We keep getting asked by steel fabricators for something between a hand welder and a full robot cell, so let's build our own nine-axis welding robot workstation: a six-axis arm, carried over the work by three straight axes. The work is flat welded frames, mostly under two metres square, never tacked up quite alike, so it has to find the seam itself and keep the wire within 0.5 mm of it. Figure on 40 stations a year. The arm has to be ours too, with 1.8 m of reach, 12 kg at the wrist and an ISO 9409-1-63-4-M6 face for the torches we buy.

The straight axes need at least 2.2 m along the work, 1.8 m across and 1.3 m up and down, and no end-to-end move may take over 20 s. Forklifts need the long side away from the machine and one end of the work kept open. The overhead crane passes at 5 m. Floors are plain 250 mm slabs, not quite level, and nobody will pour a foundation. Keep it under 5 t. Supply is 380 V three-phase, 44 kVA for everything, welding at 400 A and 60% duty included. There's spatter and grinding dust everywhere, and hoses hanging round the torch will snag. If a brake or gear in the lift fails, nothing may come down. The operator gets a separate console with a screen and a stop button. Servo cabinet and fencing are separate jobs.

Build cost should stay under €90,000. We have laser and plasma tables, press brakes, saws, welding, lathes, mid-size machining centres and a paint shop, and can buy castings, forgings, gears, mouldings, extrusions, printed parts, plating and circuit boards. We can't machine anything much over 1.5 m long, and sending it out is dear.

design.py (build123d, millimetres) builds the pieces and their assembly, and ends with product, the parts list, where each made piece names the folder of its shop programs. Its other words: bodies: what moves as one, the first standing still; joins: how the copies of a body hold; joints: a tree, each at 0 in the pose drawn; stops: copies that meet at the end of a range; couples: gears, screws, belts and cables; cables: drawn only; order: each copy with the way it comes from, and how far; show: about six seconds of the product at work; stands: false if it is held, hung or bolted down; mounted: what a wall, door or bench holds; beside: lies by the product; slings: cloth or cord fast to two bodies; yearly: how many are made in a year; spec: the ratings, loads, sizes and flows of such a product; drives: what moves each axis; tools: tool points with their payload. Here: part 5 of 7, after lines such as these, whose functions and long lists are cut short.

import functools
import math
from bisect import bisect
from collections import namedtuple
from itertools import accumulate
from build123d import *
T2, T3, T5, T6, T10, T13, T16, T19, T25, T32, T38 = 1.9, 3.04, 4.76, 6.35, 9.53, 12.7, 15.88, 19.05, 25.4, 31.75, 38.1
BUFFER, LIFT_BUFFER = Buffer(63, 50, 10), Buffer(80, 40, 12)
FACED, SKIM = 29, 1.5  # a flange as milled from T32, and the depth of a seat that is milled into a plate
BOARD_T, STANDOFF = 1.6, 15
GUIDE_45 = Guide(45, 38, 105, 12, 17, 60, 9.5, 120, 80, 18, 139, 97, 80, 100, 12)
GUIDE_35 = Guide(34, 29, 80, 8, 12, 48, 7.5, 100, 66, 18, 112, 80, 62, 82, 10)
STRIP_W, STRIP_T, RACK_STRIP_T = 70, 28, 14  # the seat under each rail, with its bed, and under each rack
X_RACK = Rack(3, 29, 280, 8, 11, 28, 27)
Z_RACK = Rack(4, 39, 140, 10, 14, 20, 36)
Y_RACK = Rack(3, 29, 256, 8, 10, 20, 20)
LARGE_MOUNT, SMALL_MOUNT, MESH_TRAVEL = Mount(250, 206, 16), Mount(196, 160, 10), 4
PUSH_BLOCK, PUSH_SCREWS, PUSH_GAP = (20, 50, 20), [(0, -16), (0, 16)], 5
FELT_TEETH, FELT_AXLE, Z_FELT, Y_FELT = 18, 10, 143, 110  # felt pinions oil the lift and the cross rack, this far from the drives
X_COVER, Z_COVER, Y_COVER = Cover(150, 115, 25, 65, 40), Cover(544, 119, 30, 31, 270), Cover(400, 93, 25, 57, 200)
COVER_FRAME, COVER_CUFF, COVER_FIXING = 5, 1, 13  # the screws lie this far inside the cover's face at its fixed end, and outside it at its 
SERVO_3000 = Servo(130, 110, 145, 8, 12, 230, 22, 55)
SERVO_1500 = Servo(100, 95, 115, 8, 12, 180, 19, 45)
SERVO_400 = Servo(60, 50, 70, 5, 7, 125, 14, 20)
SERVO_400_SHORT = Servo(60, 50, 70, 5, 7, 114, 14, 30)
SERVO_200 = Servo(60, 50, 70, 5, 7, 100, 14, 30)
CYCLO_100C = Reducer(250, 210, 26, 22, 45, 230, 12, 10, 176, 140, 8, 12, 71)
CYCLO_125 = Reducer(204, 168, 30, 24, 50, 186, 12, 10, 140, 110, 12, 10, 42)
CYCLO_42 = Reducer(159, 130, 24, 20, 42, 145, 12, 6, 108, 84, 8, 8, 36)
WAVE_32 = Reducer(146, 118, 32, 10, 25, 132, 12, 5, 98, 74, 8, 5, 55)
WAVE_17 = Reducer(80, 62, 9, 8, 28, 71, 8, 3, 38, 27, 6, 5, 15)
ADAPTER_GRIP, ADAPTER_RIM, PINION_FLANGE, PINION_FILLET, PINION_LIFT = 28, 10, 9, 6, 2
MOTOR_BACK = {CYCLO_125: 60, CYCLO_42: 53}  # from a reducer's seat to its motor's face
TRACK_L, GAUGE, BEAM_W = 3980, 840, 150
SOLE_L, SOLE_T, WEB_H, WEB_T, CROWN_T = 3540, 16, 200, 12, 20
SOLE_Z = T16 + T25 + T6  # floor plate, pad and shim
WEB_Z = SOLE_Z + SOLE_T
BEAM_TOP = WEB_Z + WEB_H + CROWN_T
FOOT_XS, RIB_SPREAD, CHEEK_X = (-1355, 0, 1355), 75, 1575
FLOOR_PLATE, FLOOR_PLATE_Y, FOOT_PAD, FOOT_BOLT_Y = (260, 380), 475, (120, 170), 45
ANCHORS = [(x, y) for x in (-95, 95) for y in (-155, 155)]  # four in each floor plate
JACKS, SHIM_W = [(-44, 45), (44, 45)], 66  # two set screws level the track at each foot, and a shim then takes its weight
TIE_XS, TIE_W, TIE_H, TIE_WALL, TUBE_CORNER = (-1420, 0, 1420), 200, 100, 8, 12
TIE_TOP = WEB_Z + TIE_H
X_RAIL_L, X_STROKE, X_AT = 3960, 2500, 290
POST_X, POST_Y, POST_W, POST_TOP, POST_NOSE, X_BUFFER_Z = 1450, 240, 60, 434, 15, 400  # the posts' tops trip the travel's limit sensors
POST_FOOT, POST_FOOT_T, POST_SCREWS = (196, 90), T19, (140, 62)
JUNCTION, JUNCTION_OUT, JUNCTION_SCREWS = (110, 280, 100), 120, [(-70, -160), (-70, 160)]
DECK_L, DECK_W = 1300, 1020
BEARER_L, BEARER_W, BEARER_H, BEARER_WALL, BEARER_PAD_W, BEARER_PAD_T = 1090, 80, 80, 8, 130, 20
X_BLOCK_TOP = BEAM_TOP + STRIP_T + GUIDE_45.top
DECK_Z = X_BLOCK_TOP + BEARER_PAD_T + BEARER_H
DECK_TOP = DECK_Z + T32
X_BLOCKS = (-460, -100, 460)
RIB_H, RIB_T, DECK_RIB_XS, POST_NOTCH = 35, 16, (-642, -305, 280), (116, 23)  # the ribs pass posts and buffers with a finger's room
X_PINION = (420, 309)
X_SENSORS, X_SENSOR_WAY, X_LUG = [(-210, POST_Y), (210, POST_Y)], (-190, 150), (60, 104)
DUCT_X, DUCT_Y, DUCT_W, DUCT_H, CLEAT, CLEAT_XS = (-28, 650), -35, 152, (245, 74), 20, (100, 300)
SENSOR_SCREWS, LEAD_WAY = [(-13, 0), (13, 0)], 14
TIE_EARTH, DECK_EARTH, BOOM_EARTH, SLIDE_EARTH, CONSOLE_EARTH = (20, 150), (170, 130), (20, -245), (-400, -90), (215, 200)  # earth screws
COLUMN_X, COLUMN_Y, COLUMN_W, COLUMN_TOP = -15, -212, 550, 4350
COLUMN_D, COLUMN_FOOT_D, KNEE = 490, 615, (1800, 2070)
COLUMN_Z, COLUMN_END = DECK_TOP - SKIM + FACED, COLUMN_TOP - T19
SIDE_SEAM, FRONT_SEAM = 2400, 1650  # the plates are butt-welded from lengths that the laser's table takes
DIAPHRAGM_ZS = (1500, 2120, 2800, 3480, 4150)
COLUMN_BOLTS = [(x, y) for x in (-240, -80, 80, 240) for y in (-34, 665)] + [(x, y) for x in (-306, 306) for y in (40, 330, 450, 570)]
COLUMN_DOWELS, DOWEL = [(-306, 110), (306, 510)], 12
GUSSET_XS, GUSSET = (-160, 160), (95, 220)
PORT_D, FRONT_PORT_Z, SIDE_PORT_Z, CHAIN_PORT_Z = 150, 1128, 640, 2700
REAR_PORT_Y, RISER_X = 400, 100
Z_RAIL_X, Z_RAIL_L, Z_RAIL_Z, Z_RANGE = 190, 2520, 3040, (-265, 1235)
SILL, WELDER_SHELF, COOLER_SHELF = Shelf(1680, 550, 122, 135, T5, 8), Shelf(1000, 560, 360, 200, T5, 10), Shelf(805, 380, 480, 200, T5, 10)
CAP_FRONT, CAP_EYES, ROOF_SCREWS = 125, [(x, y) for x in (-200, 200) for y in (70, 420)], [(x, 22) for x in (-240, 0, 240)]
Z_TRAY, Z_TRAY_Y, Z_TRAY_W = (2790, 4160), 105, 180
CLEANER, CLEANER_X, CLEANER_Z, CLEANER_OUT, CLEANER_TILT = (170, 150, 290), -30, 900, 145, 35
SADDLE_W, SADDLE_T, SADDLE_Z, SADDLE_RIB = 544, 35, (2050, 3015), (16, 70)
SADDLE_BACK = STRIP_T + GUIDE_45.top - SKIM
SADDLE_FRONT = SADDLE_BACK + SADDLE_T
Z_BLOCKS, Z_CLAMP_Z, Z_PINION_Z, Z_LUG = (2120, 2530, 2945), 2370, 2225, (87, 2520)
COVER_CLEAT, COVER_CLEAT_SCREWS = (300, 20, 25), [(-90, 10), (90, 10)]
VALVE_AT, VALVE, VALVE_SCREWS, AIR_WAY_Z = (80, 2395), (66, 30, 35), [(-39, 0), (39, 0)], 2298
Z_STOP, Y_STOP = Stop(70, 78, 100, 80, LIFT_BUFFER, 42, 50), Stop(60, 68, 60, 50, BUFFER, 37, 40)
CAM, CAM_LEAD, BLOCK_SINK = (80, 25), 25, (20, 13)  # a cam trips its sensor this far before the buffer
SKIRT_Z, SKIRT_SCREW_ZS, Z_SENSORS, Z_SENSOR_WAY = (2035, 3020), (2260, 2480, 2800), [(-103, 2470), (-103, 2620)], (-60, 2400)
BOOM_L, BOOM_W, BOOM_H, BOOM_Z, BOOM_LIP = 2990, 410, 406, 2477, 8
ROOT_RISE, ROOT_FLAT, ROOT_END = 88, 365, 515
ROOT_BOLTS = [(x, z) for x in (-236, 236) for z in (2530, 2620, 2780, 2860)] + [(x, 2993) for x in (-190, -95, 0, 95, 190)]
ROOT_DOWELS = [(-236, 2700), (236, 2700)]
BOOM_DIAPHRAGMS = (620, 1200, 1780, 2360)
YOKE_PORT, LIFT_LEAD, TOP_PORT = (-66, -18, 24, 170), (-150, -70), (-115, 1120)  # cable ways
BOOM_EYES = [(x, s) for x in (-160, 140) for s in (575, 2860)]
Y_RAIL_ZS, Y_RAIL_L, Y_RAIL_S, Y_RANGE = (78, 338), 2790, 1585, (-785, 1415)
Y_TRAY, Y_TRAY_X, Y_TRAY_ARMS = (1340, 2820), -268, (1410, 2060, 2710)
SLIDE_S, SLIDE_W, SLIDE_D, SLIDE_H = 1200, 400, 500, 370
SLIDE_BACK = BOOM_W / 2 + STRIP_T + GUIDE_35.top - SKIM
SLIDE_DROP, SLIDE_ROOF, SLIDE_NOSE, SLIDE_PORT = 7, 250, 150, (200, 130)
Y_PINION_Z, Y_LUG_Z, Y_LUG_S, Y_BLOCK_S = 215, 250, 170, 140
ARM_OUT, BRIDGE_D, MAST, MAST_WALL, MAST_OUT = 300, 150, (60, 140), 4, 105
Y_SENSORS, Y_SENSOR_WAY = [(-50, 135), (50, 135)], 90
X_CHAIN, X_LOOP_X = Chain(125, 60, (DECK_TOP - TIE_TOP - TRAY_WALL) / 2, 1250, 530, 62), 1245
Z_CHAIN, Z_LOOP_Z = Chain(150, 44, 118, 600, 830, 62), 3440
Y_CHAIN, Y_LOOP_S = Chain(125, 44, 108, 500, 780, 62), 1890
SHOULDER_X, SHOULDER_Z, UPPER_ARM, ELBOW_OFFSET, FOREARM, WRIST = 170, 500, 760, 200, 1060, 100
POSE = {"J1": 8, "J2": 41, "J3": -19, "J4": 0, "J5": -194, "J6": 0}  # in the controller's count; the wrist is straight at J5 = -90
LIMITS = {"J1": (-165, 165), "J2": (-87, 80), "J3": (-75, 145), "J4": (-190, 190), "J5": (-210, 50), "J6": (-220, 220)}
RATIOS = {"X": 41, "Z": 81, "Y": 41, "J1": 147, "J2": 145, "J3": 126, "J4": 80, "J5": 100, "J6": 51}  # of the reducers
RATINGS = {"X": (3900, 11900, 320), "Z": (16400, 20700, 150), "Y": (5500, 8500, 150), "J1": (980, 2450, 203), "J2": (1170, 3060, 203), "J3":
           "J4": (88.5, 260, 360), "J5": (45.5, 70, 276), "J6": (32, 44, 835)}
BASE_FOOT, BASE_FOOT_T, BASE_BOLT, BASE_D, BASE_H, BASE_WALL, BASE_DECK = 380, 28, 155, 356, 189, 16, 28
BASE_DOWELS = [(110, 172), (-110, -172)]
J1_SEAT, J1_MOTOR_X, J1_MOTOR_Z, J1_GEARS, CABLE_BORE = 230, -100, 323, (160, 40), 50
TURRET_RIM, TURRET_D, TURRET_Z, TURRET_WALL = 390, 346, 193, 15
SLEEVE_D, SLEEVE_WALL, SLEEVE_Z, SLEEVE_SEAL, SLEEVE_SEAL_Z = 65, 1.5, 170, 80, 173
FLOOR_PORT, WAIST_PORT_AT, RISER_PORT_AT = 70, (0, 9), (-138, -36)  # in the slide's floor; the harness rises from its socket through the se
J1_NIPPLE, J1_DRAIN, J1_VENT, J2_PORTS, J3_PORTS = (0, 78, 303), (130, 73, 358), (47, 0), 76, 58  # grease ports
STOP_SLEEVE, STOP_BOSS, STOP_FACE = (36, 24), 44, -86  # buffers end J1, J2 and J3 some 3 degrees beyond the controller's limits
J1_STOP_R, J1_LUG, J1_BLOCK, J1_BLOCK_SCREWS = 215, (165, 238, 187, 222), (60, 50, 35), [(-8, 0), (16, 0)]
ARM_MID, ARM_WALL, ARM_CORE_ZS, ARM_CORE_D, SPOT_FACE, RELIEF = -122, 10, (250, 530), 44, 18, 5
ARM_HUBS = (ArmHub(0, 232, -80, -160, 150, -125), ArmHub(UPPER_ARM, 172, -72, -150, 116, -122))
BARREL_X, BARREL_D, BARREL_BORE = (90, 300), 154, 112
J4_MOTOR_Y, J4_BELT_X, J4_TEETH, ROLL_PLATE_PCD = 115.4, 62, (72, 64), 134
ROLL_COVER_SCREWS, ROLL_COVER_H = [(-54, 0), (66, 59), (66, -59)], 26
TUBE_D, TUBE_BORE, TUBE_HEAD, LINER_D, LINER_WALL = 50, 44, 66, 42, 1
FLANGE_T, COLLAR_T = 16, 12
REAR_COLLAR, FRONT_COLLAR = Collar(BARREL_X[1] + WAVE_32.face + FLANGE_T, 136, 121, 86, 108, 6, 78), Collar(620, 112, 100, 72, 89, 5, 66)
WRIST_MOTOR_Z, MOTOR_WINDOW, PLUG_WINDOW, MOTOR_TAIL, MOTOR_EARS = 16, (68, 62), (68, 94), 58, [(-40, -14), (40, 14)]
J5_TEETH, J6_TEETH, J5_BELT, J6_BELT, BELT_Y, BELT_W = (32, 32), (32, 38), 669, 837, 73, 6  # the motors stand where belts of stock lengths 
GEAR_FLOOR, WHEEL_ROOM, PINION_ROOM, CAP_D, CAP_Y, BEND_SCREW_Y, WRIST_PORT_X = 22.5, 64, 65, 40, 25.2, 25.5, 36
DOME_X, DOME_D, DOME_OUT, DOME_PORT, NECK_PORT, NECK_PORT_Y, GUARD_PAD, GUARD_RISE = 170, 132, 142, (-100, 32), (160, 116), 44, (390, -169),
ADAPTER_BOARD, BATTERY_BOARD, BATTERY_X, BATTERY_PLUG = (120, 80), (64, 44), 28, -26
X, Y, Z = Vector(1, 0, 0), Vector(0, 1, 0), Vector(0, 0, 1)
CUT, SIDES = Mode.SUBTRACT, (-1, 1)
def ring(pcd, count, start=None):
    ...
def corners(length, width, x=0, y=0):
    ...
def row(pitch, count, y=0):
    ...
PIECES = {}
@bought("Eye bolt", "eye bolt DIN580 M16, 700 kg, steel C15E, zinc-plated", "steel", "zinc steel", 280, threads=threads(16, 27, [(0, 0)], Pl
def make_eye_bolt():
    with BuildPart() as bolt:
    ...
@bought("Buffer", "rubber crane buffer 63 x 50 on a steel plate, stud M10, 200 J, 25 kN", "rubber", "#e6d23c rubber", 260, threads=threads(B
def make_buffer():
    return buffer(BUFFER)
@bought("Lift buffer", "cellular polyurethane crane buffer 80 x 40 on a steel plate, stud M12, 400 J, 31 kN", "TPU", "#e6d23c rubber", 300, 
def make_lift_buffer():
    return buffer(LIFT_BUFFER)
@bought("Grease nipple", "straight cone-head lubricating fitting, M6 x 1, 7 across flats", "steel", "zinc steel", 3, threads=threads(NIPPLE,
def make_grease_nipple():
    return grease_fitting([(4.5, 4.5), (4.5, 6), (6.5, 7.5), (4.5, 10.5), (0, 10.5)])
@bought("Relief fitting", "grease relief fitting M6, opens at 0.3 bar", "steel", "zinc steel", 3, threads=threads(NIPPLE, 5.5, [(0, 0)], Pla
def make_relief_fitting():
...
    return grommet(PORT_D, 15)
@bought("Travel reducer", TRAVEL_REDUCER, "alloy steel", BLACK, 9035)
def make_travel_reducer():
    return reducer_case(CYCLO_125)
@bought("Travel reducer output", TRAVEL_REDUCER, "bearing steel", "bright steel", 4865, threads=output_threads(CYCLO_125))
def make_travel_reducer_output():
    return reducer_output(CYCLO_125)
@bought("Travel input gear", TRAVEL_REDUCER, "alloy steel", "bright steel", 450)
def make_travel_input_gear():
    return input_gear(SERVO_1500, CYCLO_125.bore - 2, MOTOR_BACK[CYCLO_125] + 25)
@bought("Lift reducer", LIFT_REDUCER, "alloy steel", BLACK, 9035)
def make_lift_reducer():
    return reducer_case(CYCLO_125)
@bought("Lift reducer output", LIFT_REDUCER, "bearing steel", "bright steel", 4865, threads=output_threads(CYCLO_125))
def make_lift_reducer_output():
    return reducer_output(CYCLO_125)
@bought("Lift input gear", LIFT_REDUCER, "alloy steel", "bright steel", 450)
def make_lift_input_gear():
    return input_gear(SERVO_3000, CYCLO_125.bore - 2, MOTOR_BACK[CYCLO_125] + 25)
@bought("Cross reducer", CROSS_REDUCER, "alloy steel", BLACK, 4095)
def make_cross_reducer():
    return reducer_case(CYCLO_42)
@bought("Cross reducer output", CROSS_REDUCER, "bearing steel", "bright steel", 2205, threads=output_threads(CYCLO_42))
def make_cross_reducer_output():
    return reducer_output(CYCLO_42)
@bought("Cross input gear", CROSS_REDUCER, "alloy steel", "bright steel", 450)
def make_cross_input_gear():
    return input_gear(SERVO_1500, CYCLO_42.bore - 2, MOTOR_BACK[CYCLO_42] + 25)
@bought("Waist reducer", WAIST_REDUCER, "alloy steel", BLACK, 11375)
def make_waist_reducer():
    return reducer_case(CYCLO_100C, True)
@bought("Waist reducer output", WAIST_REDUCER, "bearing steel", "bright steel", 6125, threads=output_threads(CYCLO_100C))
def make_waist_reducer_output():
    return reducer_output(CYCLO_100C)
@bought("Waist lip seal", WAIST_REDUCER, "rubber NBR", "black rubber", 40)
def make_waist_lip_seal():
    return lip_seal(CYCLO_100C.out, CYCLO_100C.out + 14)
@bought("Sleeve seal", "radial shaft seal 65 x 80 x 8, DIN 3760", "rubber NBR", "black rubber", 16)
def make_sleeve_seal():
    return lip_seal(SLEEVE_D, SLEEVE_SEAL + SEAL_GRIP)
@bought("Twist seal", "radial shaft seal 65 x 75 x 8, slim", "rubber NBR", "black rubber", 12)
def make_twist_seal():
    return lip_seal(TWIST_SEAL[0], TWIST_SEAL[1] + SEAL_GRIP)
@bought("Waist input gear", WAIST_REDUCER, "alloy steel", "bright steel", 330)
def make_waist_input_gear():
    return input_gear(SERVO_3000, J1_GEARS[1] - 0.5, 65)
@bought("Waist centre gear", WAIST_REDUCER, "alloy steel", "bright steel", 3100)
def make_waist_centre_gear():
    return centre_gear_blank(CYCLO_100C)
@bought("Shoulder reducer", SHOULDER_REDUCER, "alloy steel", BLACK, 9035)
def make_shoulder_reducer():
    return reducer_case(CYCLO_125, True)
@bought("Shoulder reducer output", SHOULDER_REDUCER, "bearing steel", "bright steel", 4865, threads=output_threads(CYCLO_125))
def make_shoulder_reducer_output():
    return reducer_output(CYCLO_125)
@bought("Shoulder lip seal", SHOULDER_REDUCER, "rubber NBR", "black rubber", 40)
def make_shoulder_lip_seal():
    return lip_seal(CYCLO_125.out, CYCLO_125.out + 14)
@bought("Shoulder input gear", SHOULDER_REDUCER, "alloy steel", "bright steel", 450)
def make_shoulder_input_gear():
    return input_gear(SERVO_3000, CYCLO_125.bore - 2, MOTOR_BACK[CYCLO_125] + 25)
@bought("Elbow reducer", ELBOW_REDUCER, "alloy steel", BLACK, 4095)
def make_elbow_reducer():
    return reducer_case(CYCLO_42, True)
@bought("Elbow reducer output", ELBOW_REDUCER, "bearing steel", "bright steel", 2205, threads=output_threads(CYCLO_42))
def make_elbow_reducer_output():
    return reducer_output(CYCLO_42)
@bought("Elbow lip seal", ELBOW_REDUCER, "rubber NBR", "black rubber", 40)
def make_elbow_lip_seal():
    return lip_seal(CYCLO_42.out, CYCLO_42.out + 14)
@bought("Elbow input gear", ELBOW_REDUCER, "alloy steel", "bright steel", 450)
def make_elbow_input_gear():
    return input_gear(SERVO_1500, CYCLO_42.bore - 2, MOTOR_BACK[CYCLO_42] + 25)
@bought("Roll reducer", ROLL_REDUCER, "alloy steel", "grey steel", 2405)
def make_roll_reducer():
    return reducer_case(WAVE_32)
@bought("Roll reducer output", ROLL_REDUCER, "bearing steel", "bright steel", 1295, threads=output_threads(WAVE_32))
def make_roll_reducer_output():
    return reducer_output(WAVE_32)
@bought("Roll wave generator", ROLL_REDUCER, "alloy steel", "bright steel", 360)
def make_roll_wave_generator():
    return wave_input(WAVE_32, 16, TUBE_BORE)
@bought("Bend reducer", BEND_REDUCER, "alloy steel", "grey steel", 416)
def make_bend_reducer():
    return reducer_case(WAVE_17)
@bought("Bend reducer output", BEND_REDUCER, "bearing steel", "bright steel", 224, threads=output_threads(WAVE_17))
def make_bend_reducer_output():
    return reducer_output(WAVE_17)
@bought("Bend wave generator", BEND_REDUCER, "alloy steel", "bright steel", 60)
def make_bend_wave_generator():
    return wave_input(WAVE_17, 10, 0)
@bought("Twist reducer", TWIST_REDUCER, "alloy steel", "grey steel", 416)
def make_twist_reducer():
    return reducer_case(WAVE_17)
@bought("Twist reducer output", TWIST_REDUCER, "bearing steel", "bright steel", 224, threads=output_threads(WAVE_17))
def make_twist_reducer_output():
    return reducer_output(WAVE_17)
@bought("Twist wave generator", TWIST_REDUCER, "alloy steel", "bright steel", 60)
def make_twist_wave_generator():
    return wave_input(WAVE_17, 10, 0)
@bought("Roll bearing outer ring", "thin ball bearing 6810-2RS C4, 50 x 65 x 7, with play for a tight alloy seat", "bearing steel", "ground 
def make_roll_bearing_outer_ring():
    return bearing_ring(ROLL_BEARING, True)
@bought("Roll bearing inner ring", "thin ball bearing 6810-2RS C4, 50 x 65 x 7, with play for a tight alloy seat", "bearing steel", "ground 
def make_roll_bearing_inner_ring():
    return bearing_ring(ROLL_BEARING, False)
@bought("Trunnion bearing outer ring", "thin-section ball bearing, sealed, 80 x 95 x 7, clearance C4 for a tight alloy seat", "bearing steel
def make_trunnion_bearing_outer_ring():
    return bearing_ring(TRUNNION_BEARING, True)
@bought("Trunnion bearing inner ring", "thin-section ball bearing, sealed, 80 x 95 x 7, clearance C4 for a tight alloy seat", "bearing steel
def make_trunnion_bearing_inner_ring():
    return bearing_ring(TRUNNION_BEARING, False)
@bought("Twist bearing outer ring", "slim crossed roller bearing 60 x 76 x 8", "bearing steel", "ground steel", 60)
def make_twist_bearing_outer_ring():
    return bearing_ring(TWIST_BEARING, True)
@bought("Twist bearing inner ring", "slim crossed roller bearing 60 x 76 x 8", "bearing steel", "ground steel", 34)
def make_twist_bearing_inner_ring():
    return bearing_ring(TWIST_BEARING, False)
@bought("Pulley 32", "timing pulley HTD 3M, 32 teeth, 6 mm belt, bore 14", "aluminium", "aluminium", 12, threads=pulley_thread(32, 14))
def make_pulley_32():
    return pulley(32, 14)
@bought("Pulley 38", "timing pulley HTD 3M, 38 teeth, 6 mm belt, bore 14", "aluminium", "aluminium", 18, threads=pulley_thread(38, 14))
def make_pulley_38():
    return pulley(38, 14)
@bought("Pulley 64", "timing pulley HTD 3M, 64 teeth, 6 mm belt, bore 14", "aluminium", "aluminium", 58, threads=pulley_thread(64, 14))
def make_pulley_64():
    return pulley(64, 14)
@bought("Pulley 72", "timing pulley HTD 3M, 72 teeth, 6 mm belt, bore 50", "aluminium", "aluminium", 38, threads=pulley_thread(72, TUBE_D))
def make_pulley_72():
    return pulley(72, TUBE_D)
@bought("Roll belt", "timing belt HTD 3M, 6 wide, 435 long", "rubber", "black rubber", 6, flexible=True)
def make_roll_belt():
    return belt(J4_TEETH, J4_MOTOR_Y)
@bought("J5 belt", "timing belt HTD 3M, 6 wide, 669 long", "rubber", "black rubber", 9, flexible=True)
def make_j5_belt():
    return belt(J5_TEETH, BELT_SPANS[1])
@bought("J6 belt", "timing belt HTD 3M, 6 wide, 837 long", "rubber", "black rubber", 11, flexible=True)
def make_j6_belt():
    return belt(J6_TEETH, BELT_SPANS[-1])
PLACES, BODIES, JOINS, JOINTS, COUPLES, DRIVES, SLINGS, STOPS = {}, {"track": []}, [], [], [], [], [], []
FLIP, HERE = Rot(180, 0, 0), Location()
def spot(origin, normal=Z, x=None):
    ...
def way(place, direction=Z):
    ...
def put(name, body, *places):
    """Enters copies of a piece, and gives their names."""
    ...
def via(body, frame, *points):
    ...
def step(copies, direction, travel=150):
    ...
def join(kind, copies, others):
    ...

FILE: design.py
class Bench:
    """The steps that build one link, or one group of it."""

    def __init__(self, body, frame=HERE):
        self.body, self.frame, self.steps = body, frame, []

    def fit(self, name, direction, *places, body=None, travel=150):
        copies = put(name, body or self.body, *[self.frame * place for place in places or [HERE]])
        self.steps.append(step(copies, way(self.frame, direction), travel))
        return copies

    def weld(self, name, direction, onto, *places, travel=150):
        return join("weld", self.fit(name, direction, *places, travel=travel), onto)

    def unit(self, direction, place, *parts, travel=150):
        """The parts (name, body, place) of a bought unit, which go in together."""
        copies = [put(name, body, self.frame * place * (own[0] if own else HERE))[0] for name, body, *own in parts]
        self.steps.append(step(copies, way(self.frame, direction), travel))
        return copies

    def screw(self, size, length, place, points, body=None, travel=None):
        PIECES[f"Screw M{size}x{length}"] = {"bought": f"ISO4762 M{size}x{length}"}
        return self.fit(f"Screw M{size}x{length}", way(place), *[place * Pos(x, y) for x, y in points], body=body, travel=travel or length + 2)

    def dowels(self, d, length, place, points, into, deep):
        PIECES[f"Dowel {d}x{length}"] = {"bought": f"ISO2338 {d}x{length}"}
        join("press", self.fit(f"Dowel {d}x{length}", way(place), *[place * Pos(x, y, -deep) for x, y in points], travel=length), into)

    def fitting(self, name, place, body=None):
        self.fit(name, way(place), place, body=body, travel=20)

    def ports(self, *faces):
        for name, face in zip(("Grease nipple", "Drain plug"), faces):
            self.fitting(name, face)

    def stop_sleeves(self, place, points, screw):
        self.fit("Stop sleeve", way(place), *[place * Pos(x, y) for x, y in points], travel=30)
        self.screw(12, screw, place * Pos(0, 0, STOP_SLEEVE[1]), points)

    def around(self, *moves):
        """Gives the last step its further moves, outward."""
        last = self.steps[-1]
        last["path"] = [last.pop("from") * last.pop("travel"), *(way(self.frame, move) for move in moves)]

    def screw_from_side(self, size, length, place, points, body=None):
        """Screws under an overhang, each brought in toward the middle of their pattern."""
        for point in points:
            self.screw(size, length, place, [point], body, length + 6)
            self.around(way(place, Vector(*point).normalized() * 120))

    def set_screw(self, length, place, flat, height, body):
        """An M4 set screw along the place's x, with its tip on a flat."""
        PIECES[f"Set screw M4x{length}"] = {"bought": f"ISO4026 M4x{length}"}
        self.fit(f"Set screw M4x{length}", way(place, X), place * spot((flat + length, 0, height), X), body=body, travel=30)

    def take(self, name, bench, direction, travel=300):
        self.steps += [{"group": name, "steps": bench.steps}, step([f"@{name}"], way(self.frame, direction), travel)]

    def grommets(self, hole, wall, *places):
        for place in places:
            join("press", self.fit(f"Grommet {hole}", way(place), place, travel=25), wall)

    def earth(self, place, travel=150):
        """An earth lug on a screw of its own; gives the end of the way for its wire."""
        self.fit("Earth lug", way(place), place, travel=travel)
        self.fit("Toothed washer", way(place), place * Pos(0, 0, 1.2), travel=travel)
        self.screw(6, 10, place * Pos(0, 0, 1.9), [(0, 0)], travel=travel)
        return via(self.body, self.frame * place, (60, 0, 4), (22, 0, 4))

    def rails(self, name, guide, length, places, seats):
        """Each rail is screwed down between the shoulders of its bed, once that has cured."""
        for place, under in zip(places, seats):
            self.steps.append({"put": join("glue", put(f"{name} bed", self.body, self.frame * place), [under]), "in_place": "poured"})
            self.fit(name, way(place), place)
            self.screw(guide.screw, 45 if guide is GUIDE_45 else 35, place * Pos(0, 0, guide.height - guide.sink), rail_holes(guide, length))

    def rack(self, name, rack, place):
        copy, = self.fit(name, way(place), place)
        self.screw(rack.screw, rack.side + 1, place * Pos(0, 0, rack.side - rack.screw - 1), rack_holes(rack))
        return copy

    # Bellows and cable chains are fast to two links and fold or roll between them: they are listed as slings
    def bellows(self, name, cover, place, length, fixed, moving, plate):
        """A way cover from the fixed plate at 'place' to the moving link; both ends are screwed from outside."""
        title = {X_COVER: "Travel", Z_COVER: "Lift", Y_COVER: "Cross"}[cover]
        SLINGS.append([self.unit(way(place, Y), place, (f"{title} cover frame", fixed), (name, moving))[1], fixed, moving])
        self.screw(5, 2 * round((plate + COVER_FRAME) / 2), place * Pos(0, 0, -plate) * Rot(0, 180, 0), fixed_holes(cover), fixed)
        self.screw(5, 12, place * Pos(0, 0, length - COVER_FRAME) * Rot(0, 180, 0), moving_holes(cover), moving)

    def chain(self, name, chain, place, direction, fixed, moving):
        SLINGS.append([*self.fit(name, direction, place, body=moving, travel=1500), fixed, moving])
        r, h = chain.radius, chain.height / 2
        self.screw(6, 16, place * Pos(0, 0, 4 - r - h), chain_holes(chain, chain.fixed), fixed)
        self.screw(6, 10, place * (Pos(0, 0, r + h - 4) * FLIP if chain is Z_CHAIN else Pos(0, 0, r - h + 4)), chain_holes(chain, chain.moving), moving)


def hinge(name, on, moves, place, direction=Z, **more):
    JOINTS.append({"name": name, "type": "hinge", "on": on, "moves": moves, "at": place.position, "axis": way(place, direction), **more})


def arm_axis(name, on, moves, place, direction):
    hinge(name, on, moves, place, direction, range=[limit - POSE[name] for limit in LIMITS[name]])


def drive(joint, motor):
    rated, peak, speed = RATINGS[joint]
    DRIVES.append({"joint": joint, "by": motor, "rated": rated, "peak": peak, "speed": speed, "brake": True})


def geared_motor(bench, joint, title, servo, place, follows, ratio, meshes):
    """A servo motor that carries its reducer's input gear."""
    rotor, aside, name = f"{joint} rotor", Bench(bench.body, bench.frame * place), MOTORS[servo]
    drive(joint, aside.unit(Z, HERE, (name, bench.body), (f"{name} rotor", rotor)))
    gear, = aside.fit(f"{title} input gear", Z, body=rotor)
    aside.screw(6, 16, Pos(0, 0, servo.reach + 4), [(0, 0)], rotor)
    bench.take(f"{joint} motor", aside, -way(place), 150)
    bench.screw(servo.screw, 25, place * Pos(0, 0, -servo.flange) * FLIP, ring(servo.pcd, 4))
    hinge(rotor, bench.body, rotor, aside.frame)
    COUPLES.append({"follows": rotor, "drive": follows, "ratio": ratio, "between": [gear, meshes], "unit": True})
    return aside.frame


def on_rack(bench, joint, wheel, place, gear, rack_place, rack_copy, r):
    """Enters the hinge of a pinion, and its mesh with the rack of a linear axis."""
    hinge(wheel, bench.body, wheel, place)
    axis = next(j["axis"] for j in JOINTS if j["name"] == joint)
    COUPLES.append({"follows": wheel, "drive": joint, "ratio": math.degrees(way(rack_place, X).dot(axis) / r), "between": [gear, rack_copy]})


def meshed(along, r):
    return Rot(0, 0, 90 + math.degrees(along / r))


def linear_drive(bench, joint, title, sizes, servo, rack_place, rack_copy, along, turn=0):
    """Plate, pinion, reducer, adapter and motor of a linear axis; the pinion stands 'along' from the rack's middle."""
    unit, rack, height = sizes
    r, wheel = rack.module * rack.pinion / 2, f"{joint} pinion"
    size, mount = ("Large", LARGE_MOUNT) if unit is CYCLO_125 else ("Small", SMALL_MOUNT)
    centre, mesh = bench.frame.inverse() * rack_place * Pos(along, r, height), meshed(along, r)
    place, under = centre * Pos(0, 0, unit.flange) * FLIP, centre * Pos(0, 0, -T16) * Rot(0, 0, 90)
    bench.fit(f"{size} drive plate", way(under), under)
    bench.screw(mount.screw, 40 if mount is LARGE_MOUNT else 30, under * Pos(0, 0, T16), corners(mount.spread, mount.spread))
    bench.fit("Push block", way(under), under * Pos(push_block_x(mount), 0))
    bench.screw(8, 35, under * Pos(push_block_x(mount), 0, PUSH_BLOCK[2]), PUSH_SCREWS)
    bench.screw(8, 30, under * spot((mount.side / 2 + 30, 0, PUSH_BLOCK[2] / 2), X), [(0, 0)], travel=27)
    aside = Bench(bench.body, bench.frame * place)
    _, output = aside.unit(Z, HERE, (f"{title} reducer", bench.body), (f"{title} reducer output", wheel, mesh))
    gear, = aside.fit(f"{title} pinion", Z, mesh * Pos(0, 0, unit.face), body=wheel)
    aside.screw(unit.out_screw, 25 if unit is CYCLO_125 else 20, mesh * Pos(0, 0, unit.face + PINION_FLANGE), ring(unit.out_pcd, unit.out_count), wheel)
    bench.take(f"{joint} reducer", aside, -way(place))
    bench.fit(f"{title} motor adapter", -way(place), place)
    bench.screw(unit.screw, 65 if unit is CYCLO_125 else 60, place * Pos(0, 0, -ADAPTER_GRIP) * FLIP, ring(unit.pcd, unit.count))
    on_rack(bench, joint, wheel, aside.frame, gear, rack_place, rack_copy, r)
    return geared_motor(bench, joint, title, servo, place * Pos(0, 0, -MOTOR_BACK[unit]) * Rot(0, 0, turn), wheel, RATIOS[joint], output)


def oiler(bench, joint, title, rack, gap, rack_place, rack_copy, along):
    """A felt pinion, screwed into the back of the plate that carries the drive."""
    r, wheel = rack.module * FELT_TEETH / 2, f"{joint} felt"
    place = bench.frame.inverse() * rack_place * Pos(along, r, gap - RACK_STRIP_T) * FLIP
    _, gear = bench.unit(way(place), place, (f"{title} felt axle", bench.body), (f"{title} felt pinion", wheel, meshed(along, r)))
    on_rack(bench, joint, wheel, bench.frame * place, gear, rack_place, rack_copy, r)


def slide(name, on, moves, at, axis, limits, stops):
    JOINTS.append({"name": name, "type": "slide", "on": on, "moves": moves, "at": at, "axis": axis, "range": list(limits)})
    STOPS.extend({"joint": name, "at": limit, "between": list(pair)} for limit, pair in zip(limits, stops))


MOTORS = {SERVO_3000: "Servo 3 kW", SERVO_1500: "Servo 1500 W", SERVO_400: "Servo 400 W", SERVO_400_SHORT: "Short servo 400 W", SERVO_200: "Servo 200 W"}
HALF_TURNS = (Rot(0, 0, 180), HERE)
CARRIAGE, COLUMN = Pos(X_AT, 0, 0), Pos(COLUMN_X, COLUMN_Y, 0)
BOOM = COLUMN * Pos(0, -SADDLE_FRONT - FACED, BOOM_Z)
SLIDE = BOOM * Pos(-SLIDE_BACK, -SLIDE_S, 0)
BASE = SLIDE * spot((-ARM_OUT, 0, -SLIDE_DROP), -Z, -Y)
TURRET = BASE * Rot(0, 0, POSE["J1"])
UPPER = TURRET * Pos(SHOULDER_X, 0, SHOULDER_Z) * Rot(0, -POSE["J2"], 0)
ELBOW = UPPER * Pos(0, 0, UPPER_ARM) * Rot(0, -POSE["J3"], 0)
FORE = ELBOW * Pos(0, 0, ELBOW_OFFSET) * Rot(POSE["J4"], 0, 0)
HAND = FORE * Pos(FOREARM, 0, 0) * Rot(0, POSE["J5"] + 90, 0)
TOOL = HAND * Pos(WRIST, 0, 0) * Rot(POSE["J6"], 0, 0)
X_LOOP = Pos(X_LOOP_X, DUCT_Y, DECK_TOP + X_CHAIN.height / 2 - X_CHAIN.radius)
Z_LOOP = COLUMN * spot((Z_CHAIN_OUT - Z_CHAIN.radius - Z_CHAIN.height / 2, Z_TRAY_Y, Z_LOOP_Z), X, Z)
Y_LOOP = BOOM * spot((Y_TRAY_X, -Y_LOOP_S, MAST_TOP + T6 + Y_CHAIN.height / 2 - Y_CHAIN.radius), Z, -Y)

# ---------------------------------------------------------------- Track: MAG-welded, then bolted to its anchored floor plates
# Each weldment is stress-relieved by vibration, then drilled and reamed; carriage, saddle and slide are milled then too. Racks are clocked in from their rails.
track, ladder, beams, x_strips = Bench("track"), Bench("track"), [], []
for turn in HALF_TURNS:
    beam = Bench("track", turn * Pos(0, GAUGE / 2, 0))
    sole = beam.fit("Beam sole", Z, Pos(0, 0, SOLE_Z))
    web = beam.weld("Beam web", Z, sole, Pos(0, 0, WEB_Z))
    crown = beam.weld("Beam crown", Z, web, Pos(0, 0, BEAM_TOP))
    x_strips += beam.weld("Travel rail seat", Z, crown, Pos(0, 0, BEAM_TOP))
    for side in SIDES:
        xs = [end * (CHEEK_X - T10 / 2) for end in SIDES] + [x + end * RIB_SPREAD for x in FOOT_XS for end in SIDES if side > 0]
        beam.weld("Beam rib", Y * side, sole + web + crown, *[spot((x, side * WEB_T / 2, WEB_Z), X * side, Y * side) for x in xs])
        beam.weld("Beam cheek", Y * side, sole + crown, *[spot((end * CHEEK_X, side * (BEAM_W - T6) / 2, WEB_Z), -Y * end, X * end) for end in SIDES])
    beam.weld("Beam slope", -Z, web, *[end * Pos(SOLE_L / 2, 0, WEB_Z) * Rot(0, -45, 0) for end in HALF_TURNS])
    beams.append((beam, web))
ladder.take("front beam", beams[0][0], Z)
ties = ladder.weld("End tie", Y, beams[0][1] + beams[1][1], *[turn * spot((TIE_XS[0], 0, WEB_Z), Z, Y) for turn in HALF_TURNS])
ties += ladder.weld("Middle tie", Y, beams[0][1] + beams[1][1], spot((0, 0, WEB_Z), Z, Y))
ladder.take("rear beam", beams[1][0], Y)
x_rack_place = spot((X_PINION[0], X_RACK_Y, BEAM_TOP + RACK_STRIP_T), Z, -X)
ladder.weld("Travel rack seat", Z, crown, x_rack_place)
ladder.weld("Travel chain tray", Z, ties, Pos(X_LOOP_X, DUCT_Y, TIE_TOP))
feet = [turn * Pos(x, 0, 0) for turn in HALF_TURNS for x in FOOT_XS]
anchor_places = [foot * Pos(x, FLOOR_PLATE_Y + y) for foot in feet for x, y in ANCHORS]
anchors = track.fit("Anchor", Z, *anchor_places)
floor_plates = track.fit("Floor plate", Z, *[foot * Pos(0, FLOOR_PLATE_Y) for foot in feet])
for plate, foot in zip(floor_plates, feet):
    track.weld("Foot pad", Z, [plate], foot * Pos(0, GAUGE / 2, T16))
track.fit("Anchor nut", Z, *[place * Pos(0, 0, T16) for place in anchor_places])
track.take("track frame", ladder, Z)
for turn in HALF_TURNS:
    PIECES["Set screw M16x20"] = {"bought": "ISO4026 M16x20"}
    track.fit("Set screw M16x20", Z, *[turn * Pos(x + u, GAUGE / 2 + v, T16 + T25 + 20) for x in FOOT_XS for u, v in JACKS], travel=30)
    track.around(way(turn, Y * 120))
    track.fit("Foot shim", way(turn, -Y), *[turn * Pos(x, GAUGE / 2, T16 + T25) for x in FOOT_XS])
for side in SIDES:
    track.screw(20, 45, Pos(0, 0, WEB_Z), [(x, side * (GAUGE / 2 + FOOT_BOLT_Y)) for x in FOOT_XS])
    track.around(Y * side * 120)
track.rails("Travel rail", GUIDE_45, X_RAIL_L, [Pos(0, side * GAUGE / 2, BEAM_TOP + STRIP_T) for side in SIDES], x_strips)
x_rack = track.rack("Travel rack", X_RACK, x_rack_place)
track.fit("Connector box", Z, Pos(TIE_XS[0], 0, TIE_TOP))
track.screw(8, 16, Pos(TIE_XS[0], 0, TIE_TOP + 5), JUNCTION_SCREWS)
track_earth = track.earth(Pos(TIE_XS[0], 0) * spot((*TIE_EARTH, TIE_TOP), Z, -Y))

# ---------------------------------------------------------------- Carriage
carriage = Bench("carriage", CARRIAGE)
deck = carriage.fit("Deck", Z, Pos(0, 0, DECK_Z))
carriage.weld("Deck rib", -Z, deck, *[spot((x, 0, DECK_Z), X) for x in DECK_RIB_XS])
carriage.weld("Deck end rib", -Z, deck, *[spot((-DECK_RIB_XS[0], side * POST_Y, DECK_Z), X) for side in SIDES])
for side in SIDES:
    bearer = carriage.weld("Bearer", -Z, deck, Pos(0, side * GAUGE / 2, DECK_Z - BEARER_H))
    carriage.weld("Bearer cap", -Z, bearer, *[spot((end * BEARER_L / 2, side * GAUGE / 2, DECK_Z - BEARER_H), X * end, Y * end) for end in SIDES])
    carriage.weld("Bearer pad", -Z, bearer, Pos(0, side * GAUGE / 2, X_BLOCK_TOP))
carriage.weld("Deck edge", -Z, deck, *[turn * Pos(0, DECK_W / 2, DECK_Z) for turn in HALF_TURNS])
x_lugs = carriage.weld("Travel lug", -Z, deck, *[Pos(0, side * POST_Y, DECK_Z) for side in SIDES])
carriage.weld("Duct cleat", Z, deck, *[spot((x, DUCT_Y, DECK_TOP), Z, Y) for x in CLEAT_XS])
x_runners = [(x, side * GAUGE / 2) for x in X_BLOCKS for side in SIDES]
carriage.fit("Travel block", -Z, *[Pos(x, y, BEAM_TOP + STRIP_T) for x, y in x_runners])
carriage.screw(10, 35, Pos(0, 0, X_BLOCK_TOP - GUIDE_45.flange) * FLIP, shifted(corners(GUIDE_45.along, GUIDE_45.across), *x_runners))
carriage.fit("Limit sensor", -Z, *[Pos(x, y, DECK_Z) * FLIP for x, y in X_SENSORS])
carriage.screw(4, 30, Pos(0, 0, DECK_Z - 22) * FLIP, [(x, -y) for x, y in shifted(SENSOR_SCREWS, *X_SENSORS)])
carriage.grommets(LEAD_WAY, deck, Pos(*X_SENSOR_WAY, DECK_Z) * FLIP)
deck_earth = carriage.earth(spot((*DECK_EARTH, DECK_TOP), Z, -X))
track.take("carriage", carriage, X, 2500)
x_buffers = []
for turn in HALF_TURNS:
    for side in SIDES:
        stop = Bench("track", turn * Pos(0, side * POST_Y, TIE_TOP))
        stop.weld("Stop post", Z, stop.fit("Stop post foot", Z, Pos(TIE_XS[2], 0)), spot((POST_X, 0, POST_FOOT_T), -Y))
        x_buffers += stop.fit("Buffer", -X, spot((POST_X - POST_NOSE, 0, X_BUFFER_Z - TIE_TOP), -X))
        track.take(f"end stop {len(x_buffers)}", stop, Z)
        track.screw(10, 30, stop.frame * Pos(TIE_XS[2], 0, POST_FOOT_T), corners(*POST_SCREWS))
        end = turn * spot((TRACK_L / 2, side * GAUGE / 2, BEAM_TOP), X)
        track.fit("Track end plate", way(end), end)
        track.screw(8, 20, end * Pos(0, 0, T6), row(100, 2, -CROWN_T / 2))
slide("X", "track", "carriage", (X_AT, 0, X_BLOCK_TOP), X, (-X_STROKE / 2 - X_AT, X_STROKE / 2 - X_AT), [(x_lugs[1], x_buffers[0]), (x_lugs[1], x_buffers[3])])
site = Bench("carriage")
site.steps = track.steps
x_motor = linear_drive(site, "X", "Travel", X_DRIVE, SERVO_1500, x_rack_place, x_rack, -X_AT, 90)

# ---------------------------------------------------------------- Column
column = Bench("carriage", COLUMN)
front = column.fit("Column lower front", Y, spot((0, T13, 0), -Y))
front += column.weld("Column upper front", Z, front, spot((0, T13, 0), -Y))
lower_sides, upper_sides = [], []
for hand, x, direction in (("left", -COLUMN_W / 2, -X), ("right", INNER_W / 2, X)):
    lower_sides += column.weld(f"Column lower {hand} side", direction, front, spot((x, 0, 0), X))
    upper_sides += column.weld(f"Column upper {hand} side", direction, front[1:] + lower_sides[-1:], spot((x, 0, 0), X))
for z in DIAPHRAGM_ZS:
    column.weld("Column diaphragm", Y, lower_sides if z < SIDE_SEAM else upper_sides, Pos(0, 0, z), travel=650)
column.weld("Column knee", Y, lower_sides, Pos(0, COLUMN_FOOT_D, KNEE[0]) * Rot(90 + math.degrees(KNEE_ANGLE), 0, 0))
back = column.weld("Column lower back", Y, lower_sides, spot((0, COLUMN_FOOT_D, 0), -Y))
column.weld("Column upper back", Y, upper_sides, spot((0, COLUMN_D, 0), -Y))
column_foot = column.weld("Column foot", -Z, lower_sides + back + front[:1], Pos(0, 0, COLUMN_Z - FACED))
column.weld("Column gusset", Y, back + column_foot, *[spot((x, COLUMN_FOOT_D, COLUMN_Z), X) for x in GUSSET_XS])
column.weld("Column cap", Z, upper_sides, Pos(0, 0, COLUMN_END))
z_seats = [spot((side * Z_RAIL_X, 0, Z_RAIL_Z), -Y, Z) for side in SIDES]
Z_ALONG = (sum(Z_RANGE) + Z_FELT) / 2
z_rack_place = spot((-Z_RACK.module * Z_RACK.pinion / 2, -RACK_STRIP_T, Z_PINION_Z + Z_ALONG), -Y, -Z)
z_strips = column.weld("Lift rail seat", -Y, front[1:], *z_seats)
column.weld("Lift rack seat", -Y, front[1:], z_rack_place)
z_stops = [spot((Z_LUG[0], 0, Z_LUG[1] + limit + side * (Z_STOP.lug / 2 + LIFT_BUFFER.height)), -Y, -Z * side) for side, limit in zip(SIDES, Z_RANGE)]
column.weld("Lift stop block", -Y, front[1:], *z_stops)
column.weld("Lift limit cam", -Y, front[1:], *[spot((x, 0, z + limit + side * (CAM[0] / 2 - CAM_LEAD)), -Y, Z) for side, limit, (x, z) in zip(SIDES, Z_RANGE, Z_SENSORS)])
column.weld("Lift chain tray", X, upper_sides[1:], spot((COLUMN_W / 2, Z_TRAY_Y, Z_LOOP_Z), X, Z))
z_buffers = [column.fit("Lift buffer", way(place, X), place * spot((0, 0, Z_STOP.axis), X))[0] for place in z_stops]
column.grommets(PORT_D, lower_sides[1:], *[spot((COLUMN_W / 2, y, SIDE_PORT_Z), X) for y in (DUCT_Y - COLUMN_Y, REAR_PORT_Y)])
column.grommets(PORT_D, upper_sides[1:], spot((COLUMN_W / 2, Z_TRAY_Y, CHAIN_PORT_Z), X))
column.grommets(PORT_D, front[:1], spot((CLEANER_X, 0, FRONT_PORT_Z), -Y))
column.fit("Eye bolt", Z, *[Pos(x, y, COLUMN_TOP) for x, y in CAP_EYES])
column.rails("Lift rail", GUIDE_45, Z_RAIL_L, [place * Pos(0, 0, STRIP_T) for place in z_seats], z_strips)
z_rack = column.rack("Lift rack", Z_RACK, z_rack_place)
for z in sorted((*Z_BLOCKS, Z_CLAMP_Z), reverse=True):
    column.fit("Rail clamp" if z == Z_CLAMP_Z else "Lift block", -Z, *[spot((side * Z_RAIL_X, -STRIP_T, z), -Y, Z) for side in SIDES], body="boom", travel=z - SILL.top + 60)
column.dowels(DOWEL, 40, Pos(0, 0, COLUMN_Z - FACED) * FLIP, [(x, -y) for x, y in COLUMN_DOWELS], column_foot, 22)
site.take("column", column, Z)
site.screw(20, 55, COLUMN * Pos(0, 0, COLUMN_Z), [(x, y) for x, y in COLUMN_BOLTS if y < 100])
site.around(Y * -400)
site.screw(20, 55, COLUMN * Pos(0, 0, COLUMN_Z), [(x, y) for x, y in COLUMN_BOLTS if y > 100])

# ---------------------------------------------------------------- Saddle and lift drive
SADDLE = COLUMN * spot((0, -SADDLE_BACK, 0), -Y)
saddle = Bench("boom", SADDLE)
saddle_plate = saddle.fit("Saddle", Z)
z_lug, = saddle.weld("Lift lug", -Z, saddle_plate, spot((*Z_LUG, 0), -Z, Y))
saddle.weld("Saddle rib", -Z, saddle_plate, *[spot((side * (SADDLE_W - SADDLE_RIB[0]) / 2, sum(SADDLE_Z) / 2, 0), -Z, Y) for side in SIDES])
slide("Z", "carriage", "boom", (SADDLE * Pos(0, sum(SADDLE_Z) / 2)).position, Z, Z_RANGE, [(z_lug, pad) for pad in z_buffers])
oiler(saddle, "Z", "Lift", Z_RACK, SADDLE_BACK, COLUMN * z_rack_place, z_rack, Z_ALONG - Z_FELT)
saddle.grommets(LEAD_WAY, saddle_plate, *[Pos(x, z, SADDLE_T) for x, z in (Z_SENSOR_WAY, *AIR_WAYS)])
saddle.fit("Clamp valve", Z, Pos(*VALVE_AT, SADDLE_T))
saddle.screw(4, 10, Pos(*VALVE_AT, SADDLE_T + 4), VALVE_SCREWS)
saddle.fit("Cover cleat", Z, Pos(0, SADDLE_Z[0], SADDLE_T))
saddle.screw(6, 35, Pos(0, SADDLE_Z[0], SADDLE_T + COVER_CLEAT[2]), COVER_CLEAT_SCREWS)
for x, z in Z_SENSORS:
    saddle.fit("Limit sensor", -Z, spot((x, z, 0), -Z, Y))
    saddle.screw(4, 30, spot((x, z, -22), -Z, Y), SENSOR_SCREWS)
site.body = "boom"
site.take("saddle", saddle, -Y)
site.screw(12, 35, SADDLE * Pos(0, 0, SADDLE_T - BLOCK_SINK[1]), Z_BLOCK_SCREWS)
z_motor = linear_drive(site, "Z", "Lift", Z_DRIVE, SERVO_3000, COLUMN * z_rack_place, z_rack, Z_ALONG, 180)

# ---------------------------------------------------------------- Boom
boom = Bench("boom", BOOM)
bottom = boom.fit("Boom bottom", Z)
boom_sides = boom.weld("Boom rail side", Z, bottom, spot((-BOOM_W / 2, 0, 0), X)) + boom.weld("Boom side", Z, bottom, spot((BOOM_W / 2 - T10, 0, 0), X))
boom.weld("Boom diaphragm", Z, boom_sides, *[spot((0, -s, BOOM_H / 2), -Y) for s in BOOM_DIAPHRAGMS], travel=450)
top = boom.weld("Boom top", Z, boom_sides, Pos(0, 0, BOOM_H - T10))
boom.weld("Boom ramp", Z, boom_sides, Pos(0, -ROOT_END, BOOM_H - T10) * Rot(math.degrees(ROOT_ANGLE), 0, 0))
root_top = boom.weld("Boom root top", Z, boom_sides, Pos(0, 0, BOOM_H - T10 + ROOT_RISE))
boom_flange = boom.weld("Boom flange", Y, boom_sides + bottom + root_top, spot((0, FACED, -BOOM_Z), -Y))
boom.weld("Boom tip", -Y, boom_sides + top, spot((0, -BOOM_L, 0), -Y))
boom.weld("Eye pad", Z, top, *[Pos(x, -s, BOOM_H) for x, s in BOOM_EYES])
y_seats = [spot((-BOOM_W / 2, -Y_RAIL_S, z), -X) for z in Y_RAIL_ZS]
Y_ALONG = -(sum(Y_RANGE) + Y_FELT) / 2
y_rack_place = spot((-BOOM_W / 2 - RACK_STRIP_T, Y_ALONG - SLIDE_S, Y_PINION_Z - Y_RACK.module * Y_RACK.pinion / 2), -X, -Y)
y_strips = boom.weld("Cross rail seat", -X, boom_sides[:1], *y_seats)
boom.weld("Cross rack seat", -X, boom_sides[:1], y_rack_place)
y_stops = [spot((-BOOM_W / 2, -SLIDE_S - limit - side * (Y_LUG_S + Y_STOP.lug / 2 + BUFFER.height), Y_LUG_Z), -X, Y * side) for side, limit in zip(SIDES, Y_RANGE)]
boom.weld("Cross stop block", -X, boom_sides[:1], *y_stops)
boom.weld("Cross limit cam", -X, boom_sides[:1], *[spot((-BOOM_W / 2, -SLIDE_S - u - limit - side * (CAM[0] / 2 - CAM_LEAD), z), -X) for side, limit, (u, z) in zip(SIDES, Y_RANGE, Y_SENSORS)])
tray_arms = boom.weld("Tray arm", Z, top, *[Pos(Y_TRAY_X, -s, BOOM_H) for s in Y_TRAY_ARMS])
boom.weld("Cross chain tray", Z, tray_arms, spot((Y_TRAY_X, -Y_LOOP_S, BOOM_H + T6), Z, -Y))
y_buffers = [boom.fit("Buffer", way(place, X), place * spot((0, 0, Y_STOP.axis), X))[0] for place in y_stops]
boom.grommets(CABLE_BORE, bottom, Pos(*LIFT_LEAD) * FLIP)
boom.grommets(PORT_D, top, Pos(TOP_PORT[0], -TOP_PORT[1], BOOM_H))
boom_earth = boom.earth(spot((*BOOM_EARTH, T10), Z, -Y), BOOM_H + ROOT_RISE)
boom.fit("Eye bolt", Z, *[Pos(x, -s, BOOM_H + T19) for x, s in BOOM_EYES])
boom.rails("Cross rail", GUIDE_35, Y_RAIL_L, [place * Pos(0, 0, STRIP_T) for place in y_seats], y_strips)
y_rack = boom.rack("Cross rack", Y_RACK, y_rack_place)
for u, z in Y_RUNNERS:
    boom.fit("Cross block", -Y, spot((-BOOM_W / 2 - STRIP_T, -SLIDE_S - u, z), -X), body="slide", travel=BOOM_L - SLIDE_S - u + 80)
boom.dowels(DOWEL, 40, spot((0, FACED, -BOOM_Z), Y), [(x, -z) for x, z in ROOT_DOWELS], boom_flange, 22)
site.take("boom", boom, -Y)
site.screw(20, 55, SADDLE * Pos(0, 0, SADDLE_T + FACED), ROOT_BOLTS)

# ---------------------------------------------------------------- Cross slide
cross, SLIDE_FACE = Bench("slide", SLIDE), spot((0, 0, 0), -X, -Y)
slide_plates = cross.fit("Slide floor", Z, Pos(0, 0, -SLIDE_DROP))
slide_plates += cross.weld("Slide back", Z, slide_plates, SLIDE_FACE)
cheeks = cross.weld("Slide cheek", Z, slide_plates, *[spot((0, side * (SLIDE_W - T13) / 2, 0), -Y) for side in SIDES])
bridge = cross.weld("Slide bridge", Z, cheeks, Pos(0, 0, SLIDE_TOP))
mast = cross.weld("Chain mast", Z, bridge, spot((-MAST_OUT - MAST[0] / 2, 0, (MAST_TOP + SLIDE_TOP + T10) / 2), X, Z))
cross.weld("Mast head", Z, mast, Pos(0, 0, MAST_TOP))
y_lugs = cross.weld("Cross lug", X, slide_plates[1:], *[SLIDE_FACE * Pos(side * Y_LUG_S, Y_LUG_Z) * FLIP for side in SIDES])
slide("Y", "boom", "slide", (SLIDE * Pos(0, 0, BOOM_H / 2)).position, -Y, Y_RANGE, zip(y_lugs, y_buffers))
oiler(cross, "Y", "Cross", Y_RACK, Y_GAP, BOOM * y_rack_place, y_rack, Y_ALONG + Y_FELT)

for u, z in Y_SENSORS:
    cross.fit("Limit sensor", X, SLIDE_FACE * Pos(u, z, SKIM) * FLIP)
    cross.screw(4, 30, SLIDE_FACE * Pos(u, z, SKIM - 22) * FLIP, SENSOR_SCREWS)
cross.grommets(LEAD_WAY, slide_plates[1:], *[SLIDE_FACE * Pos(u, z, T19) for u, z in Y_SENSOR_WAYS])
cross.grommets(FLOOR_PORT, slide_plates[:1], *[Pos(x, y, SLIDE_FLOOR) for x, y in FLOOR_PORTS])
slide_earth = cross.earth(Pos(*SLIDE_EARTH, SLIDE_FLOOR), SLIDE_H)
site.body = "slide"
site.take("cross slide", cross, -X)
site.screw(10, 35, SLIDE * SLIDE_FACE * Pos(0, 0, T19), Y_BLOCK_SCREWS)
y_motor = linear_drive(site, "Y", "Cross", Y_DRIVE, SERVO_1500, BOOM * y_rack_place, y_rack, Y_ALONG, 90)


# ---------------------------------------------------------------- J1 to J3
def cycloidal(bench, title, unit, face, driven, *more):
    """A sealed cycloidal reducer in its housing."""
    # Its faces and its motor's are closed with flange sealant, and the whole room is pumped full of grease through its nipple; neither is drawn
    place = face.location
    parts = bench.unit(way(place), place, (f"{title} reducer", bench.body), (f"{title} lip seal", bench.body, Pos(0, 0, unit.face - 19)), (f"{title} reducer output", driven[0], driven[1]), *more)
    bench.screw(unit.screw, 35 if unit is CYCLO_42 else 40, place * Pos(0, 0, unit.flange), ring(unit.pcd, unit.count))
    return parts[-1]


arm_axis("J1", "slide", "turret", TURRET, Z)
arm_axis("J2", "turret", "upper arm", UPPER, -Y)
arm_axis("J3", "upper arm", "elbow", ELBOW, -Y)
arm_axis("J4", "elbow", "forearm", FORE * Pos(BARREL_X[1], 0, 0), X)
arm_axis("J5", "forearm", "wrist", HAND, Y)
arm_axis("J6", "wrist", "tool", TOOL, X)
turret = Bench("turret", TURRET)
turret_copy = turret.fit("Turret", Z)
join("glue", turret.fit("Waist sleeve", Z, Pos(0, 0, SLEEVE_Z)), turret_copy)
centre_gear = cycloidal(turret, "Waist", CYCLO_100C, J1_FACE, ("slide", Rot(0, 0, POSE["J1"])), ("Waist centre gear", "J1 centre gear"))
hinge("J1 centre gear", "turret", "J1 centre gear", TURRET * J1_FACE.location)
COUPLES.append({"follows": "J1 centre gear", "drive": "J1", "ratio": RATIOS["J1"] * J1_GEARS[1] / J1_GEARS[0], "between": [centre_gear, "Waist reducer output-1"], "unit": True})
UNTURNED = Rot(0, 0, -POSE["J1"])
turret.ports(*[face.location for face in J1_PORT_FACES])
turret.ports(*[J2_MOTOR.location * Pos(0, y) for y in (J2_PORTS, -J2_PORTS)])
turret.stop_sleeves(spot((J1_STOP_R, 0, TURRET_Z), -Z), [(0, 0)], 50)
turret.stop_sleeves(STOP_PLANE.location, J2_STOP_POINTS, 40)
foot = Bench("slide", BASE)
base_copy = foot.fit("Arm base", Z)
join("press", foot.fit("Sleeve seal", Z, Pos(0, 0, SLEEVE_SEAL_Z + 8) * FLIP), base_copy)
foot.fitting("Relief fitting", BASE_ROOF.location * Pos(*J1_VENT))
foot.fit("Waist stop block", Z, J1_BLOCK_SEAT.location)
foot.screw(12, 35, J1_BLOCK_SEAT.location * Pos(0, 0, J1_BLOCK[2] - BLOCK_SINK[1]), J1_BLOCK_SCREWS)
turret.take("arm foot", foot, -Z, 150)
turret.screw(12, 45, UNTURNED * Pos(0, 0, BASE_H - BASE_DECK) * FLIP, ring(CYCLO_100C.out_pcd, CYCLO_100C.out_count), "slide")
j1_motor = geared_motor(turret, "J1", "Waist", SERVO_3000, J1_MOTOR.location * FLIP * Rot(0, 0, -90), "J1 centre gear", -J1_GEARS[0] / J1_GEARS[1], centre_gear)
shoulder_output = cycloidal(turret, "Shoulder", CYCLO_125, J2_FACE, ("upper arm", Rot(0, 0, POSE["J2"])))
j2_motor = geared_motor(turret, "J2", "Shoulder", SERVO_3000, J2_MOTOR.location * FLIP * Rot(0, 0, -90), "J2", RATIOS["J2"], shoulder_output)
site.dowels(DOWEL, 40, BASE, BASE_DOWELS, slide_plates[:1], 24)
site.take("arm base", turret, -Z)
site.screw_from_side(20, 55, BASE * Pos(0, 0, BASE_FOOT_T), corners(2 * BASE_BOLT, 2 * BASE_BOLT))
panel = Bench("slide", BASE * BASE_REAR.location)
panel.fit("Connector plate", Z)
panel.fit("Arm socket", Z, Pos(*SOCKET_AT, T5))
panel.screw(4, 8, Pos(0, 0, T5 + 4), SOCKET_SCREWS)
panel.fit("Standoff", -Z, *[Pos(x, y, -STANDOFF) for x, y in BATTERY_POSTS])
panel.screw(3, 10, Pos(0, 0, T5), BATTERY_POSTS)
panel.fit("Battery board", -Z, Pos(BATTERY_X, 0, -STANDOFF) * FLIP)
panel.screw(3, 8, Pos(0, 0, -STANDOFF - BOARD_T) * FLIP, BATTERY_POSTS)
site.take("connector plate", panel, way(panel.frame), 100)
site.screw(5, 12, panel.frame * Pos(0, 0, T5), BASE_PLATE_SCREWS)
upper = Bench("upper arm", UPPER)
upper.steps = site.steps
casting = upper.fit("Upper arm", -Y)
for side in SIDES:
    join("press", upper.fit("Core plug", Y * side, *[spot((0, ARM_MID + side * 34 - 2, z), Y * side) for z in ARM_CORE_ZS], travel=30), casting)
upper.screw(10, 55, spot((0, ARM_HUBS[0].floor, 0), -Y), ring(CYCLO_125.out_pcd, CYCLO_125.out_count))
upper.fit("Harness guard", -Y, GUARD_FACE.location)
upper.screw(5, 10, GUARD_FACE.location * Pos(0, 0, T2), HARNESS_SCREWS)
elbow = Bench("elbow", ELBOW)
elbow.grommets(DOME_PORT[1], elbow.fit("Elbow", Y), spot((DOME_X - DOME_D / 2 + 2, DOME_PORT[0], ELBOW_OFFSET), -X), spot((NECK_PORT[0], NECK_PORT_Y, NECK_PORT[1]), Y))
elbow.ports(*[J3_MOTOR.location * Pos(0, y) for y in (J3_PORTS, -J3_PORTS)])
elbow.stop_sleeves(STOP_PLANE.location, J3_STOP_POINTS, 45)
elbow_output = cycloidal(elbow, "Elbow", CYCLO_42, J3_FACE, ("upper arm", Rot(0, 0, -POSE["J3"])))
j3_motor = geared_motor(elbow, "J3", "Elbow", SERVO_1500, J3_MOTOR.location * FLIP * Rot(0, 0, 90), "J3", -RATIOS["J3"], elbow_output)


# ---------------------------------------------------------------- J4 to J6
def belt_motor(bench, joint, servo, place):
    """A small servo, screwed to its sliding plate; gives the motor's frame."""
    drive(joint, bench.unit(-way(place), place, (MOTORS[servo], bench.body), (f"{MOTORS[servo]} rotor", f"{joint} rotor")))
    bench.screw(servo.screw, 12, place * Pos(0, 0, -servo.flange) * FLIP, ring(servo.pcd, 4))
    hinge(f"{joint} rotor", bench.body, f"{joint} rotor", bench.frame * place, -Z if joint == "J4" else Z)
    return bench.frame * place


def belted(bench, joint, driven, names, places, flats, belt_name):
    """Two pulleys with their set screws, and the belt, which goes over their flanges while the motor's plate is slid in."""
    rotor, wheels = f"{joint} rotor", []
    for name, place, flat, body in zip(names, places, flats, (driven, rotor)):
        wheels += bench.fit(name, way(place), place, body=body, travel=40)
        bench.set_screw(6, place, flat, BELT_W / 2 + 1, body)
    band = put(belt_name, bench.body, bench.frame * spot(places[0].position, way(places[0]), places[1].position - places[0].position))
    bench.steps.append({"put": band, "in_place": "wound"})
    COUPLES.append({"follows": rotor, "drive": driven, "between": wheels[::-1], "belt": band[0]})


roll = Bench("elbow", ELBOW * BARREL.location)
ROLLED = Pos(0, 0, BARREL_X[1]) * Rot(0, 0, POSE["J4"])
_, roll_output, roll_input = roll.unit(Z, HERE, ("Roll reducer", "elbow", Pos(0, 0, BARREL_X[1])), ("Roll reducer output", "forearm", ROLLED), ("Roll wave generator", "J4 input", Pos(0, 0, BARREL_X[1])))
tube = roll.fit("Roll drive tube", -Z, body="J4 input")
roll.set_screw(6, HERE, WAVE_32.bore / 2 - 1.5, TUBE_END - 6, "J4 input")
elbow.take("roll reducer", roll, X)
elbow.screw(5, 20, J4_FACE.location * Pos(0, 0, WAVE_32.flange), ring(WAVE_32.pcd, WAVE_32.count))
hinge("J4 input", "elbow", "J4 input", ELBOW * J4_FACE.location)
COUPLES.append({"follows": "J4 input", "drive": "J4", "ratio": -RATIOS["J4"], "between": [roll_input, roll_output], "unit": True})
REAR = BARREL_REAR.location
end_plate = Bench("elbow", ELBOW * REAR)
roll_plate = end_plate.fit("Roll motor plate", Z)
outer, inner = end_plate.unit(Z, Pos(0, 0, 2), ("Roll bearing outer ring", "elbow"), ("Roll bearing inner ring", "J4 input"))
join("press", [outer], roll_plate)
join("press", [inner], tube)
end_plate.fit("Wrist motor plate", Z, Pos(J4_MOTOR_Y, 0, T10))
end_plate.screw(4, 12, Pos(J4_MOTOR_Y, 0, T10 + T5), MOTOR_EARS)
j4_motor = belt_motor(end_plate, "J4", SERVO_400, Pos(J4_MOTOR_Y, 0, T10) * HALF_TURNS[0])
elbow.take("roll motor", end_plate, -X, 100)
elbow.screw(6, 20, REAR * Pos(0, 0, T10), ROLL_PLATE_SCREWS)
belt_plane = REAR * Pos(0, 0, BARREL_X[0] - J4_BELT_X - BELT_W - 2)
belted(elbow, "J4", "J4 input", ("Pulley 72", "Pulley 64"), (belt_plane, belt_plane * Pos(J4_MOTOR_Y, 0) * HALF_TURNS[0]), (TUBE_D / 2, SERVO_400.shaft / 2 - 1), "Roll belt")
elbow.fit("Roll belt cover", -X, REAR * Pos(0, 0, T10), travel=60)
elbow.screw(4, 12, REAR * Pos(0, 0, T10 + 4), ROLL_COVER_SCREWS)
upper.take("elbow", elbow, Y)
upper.screw(8, 55, spot((0, ARM_HUBS[1].floor, UPPER_ARM), -Y), ring(CYCLO_42.out_pcd, CYCLO_42.out_count))

fore = Bench("forearm", FORE)
fore.steps = site.steps
flange = fore.fit("Forearm flange", X, spot((REAR_COLLAR.x - FLANGE_T, 0, 0), X))
fore.screw(5, 20, spot((REAR_COLLAR.x - 6, 0, 0), X), ring(WAVE_32.out_pcd, WAVE_32.out_count))
join("glue", fore.fit("Cable liner", X, spot((REAR_COLLAR.x - LINER_L, 0, 0), X), travel=320), flange)
fore.fit("Forearm", X)
fore.screw_from_side(REAR_COLLAR.screw, 25, spot((REAR_COLLAR.x + COLLAR_T, 0, 0), X), ring(REAR_COLLAR.pcd, 8))
fork, CENTRE, BENT = Bench("forearm", FORE), Pos(FOREARM, 0, 0), FORE.inverse() * HAND
fork_casting_copy = fork.fit("Wrist fork", X)
wrist, OUTWARD, ONWARD = Bench("wrist", HAND), spot((0, 0, 0), -Y, -X), spot((0, 0, 0), X)
wrist.steps = fork.steps
wrist_body = wrist.fit("Wrist body", X)
_, bend_output, bend_input = fork.unit(Y, J5_FACE.location, ("Bend reducer", "forearm"), ("Bend reducer output", "wrist", Rot(0, 0, -POSE["J5"] - 90)), ("Bend wave generator", "J5 input"))
fork.screw(3, 16, J5_FACE.location * FLIP, ring(WAVE_17.pcd, WAVE_17.count))
wrist.screw(5, 16, spot((0, BEND_SCREW_Y, 0), -Y), OUTPUT_SCREWS, travel=120)
hinge("J5 input", "forearm", "J5 input", FORE * J5_FACE.location, -Z)
COUPLES.append({"follows": "J5 input", "drive": "J5", "ratio": -RATIOS["J5"], "between": [bend_input, bend_output], "unit": True})
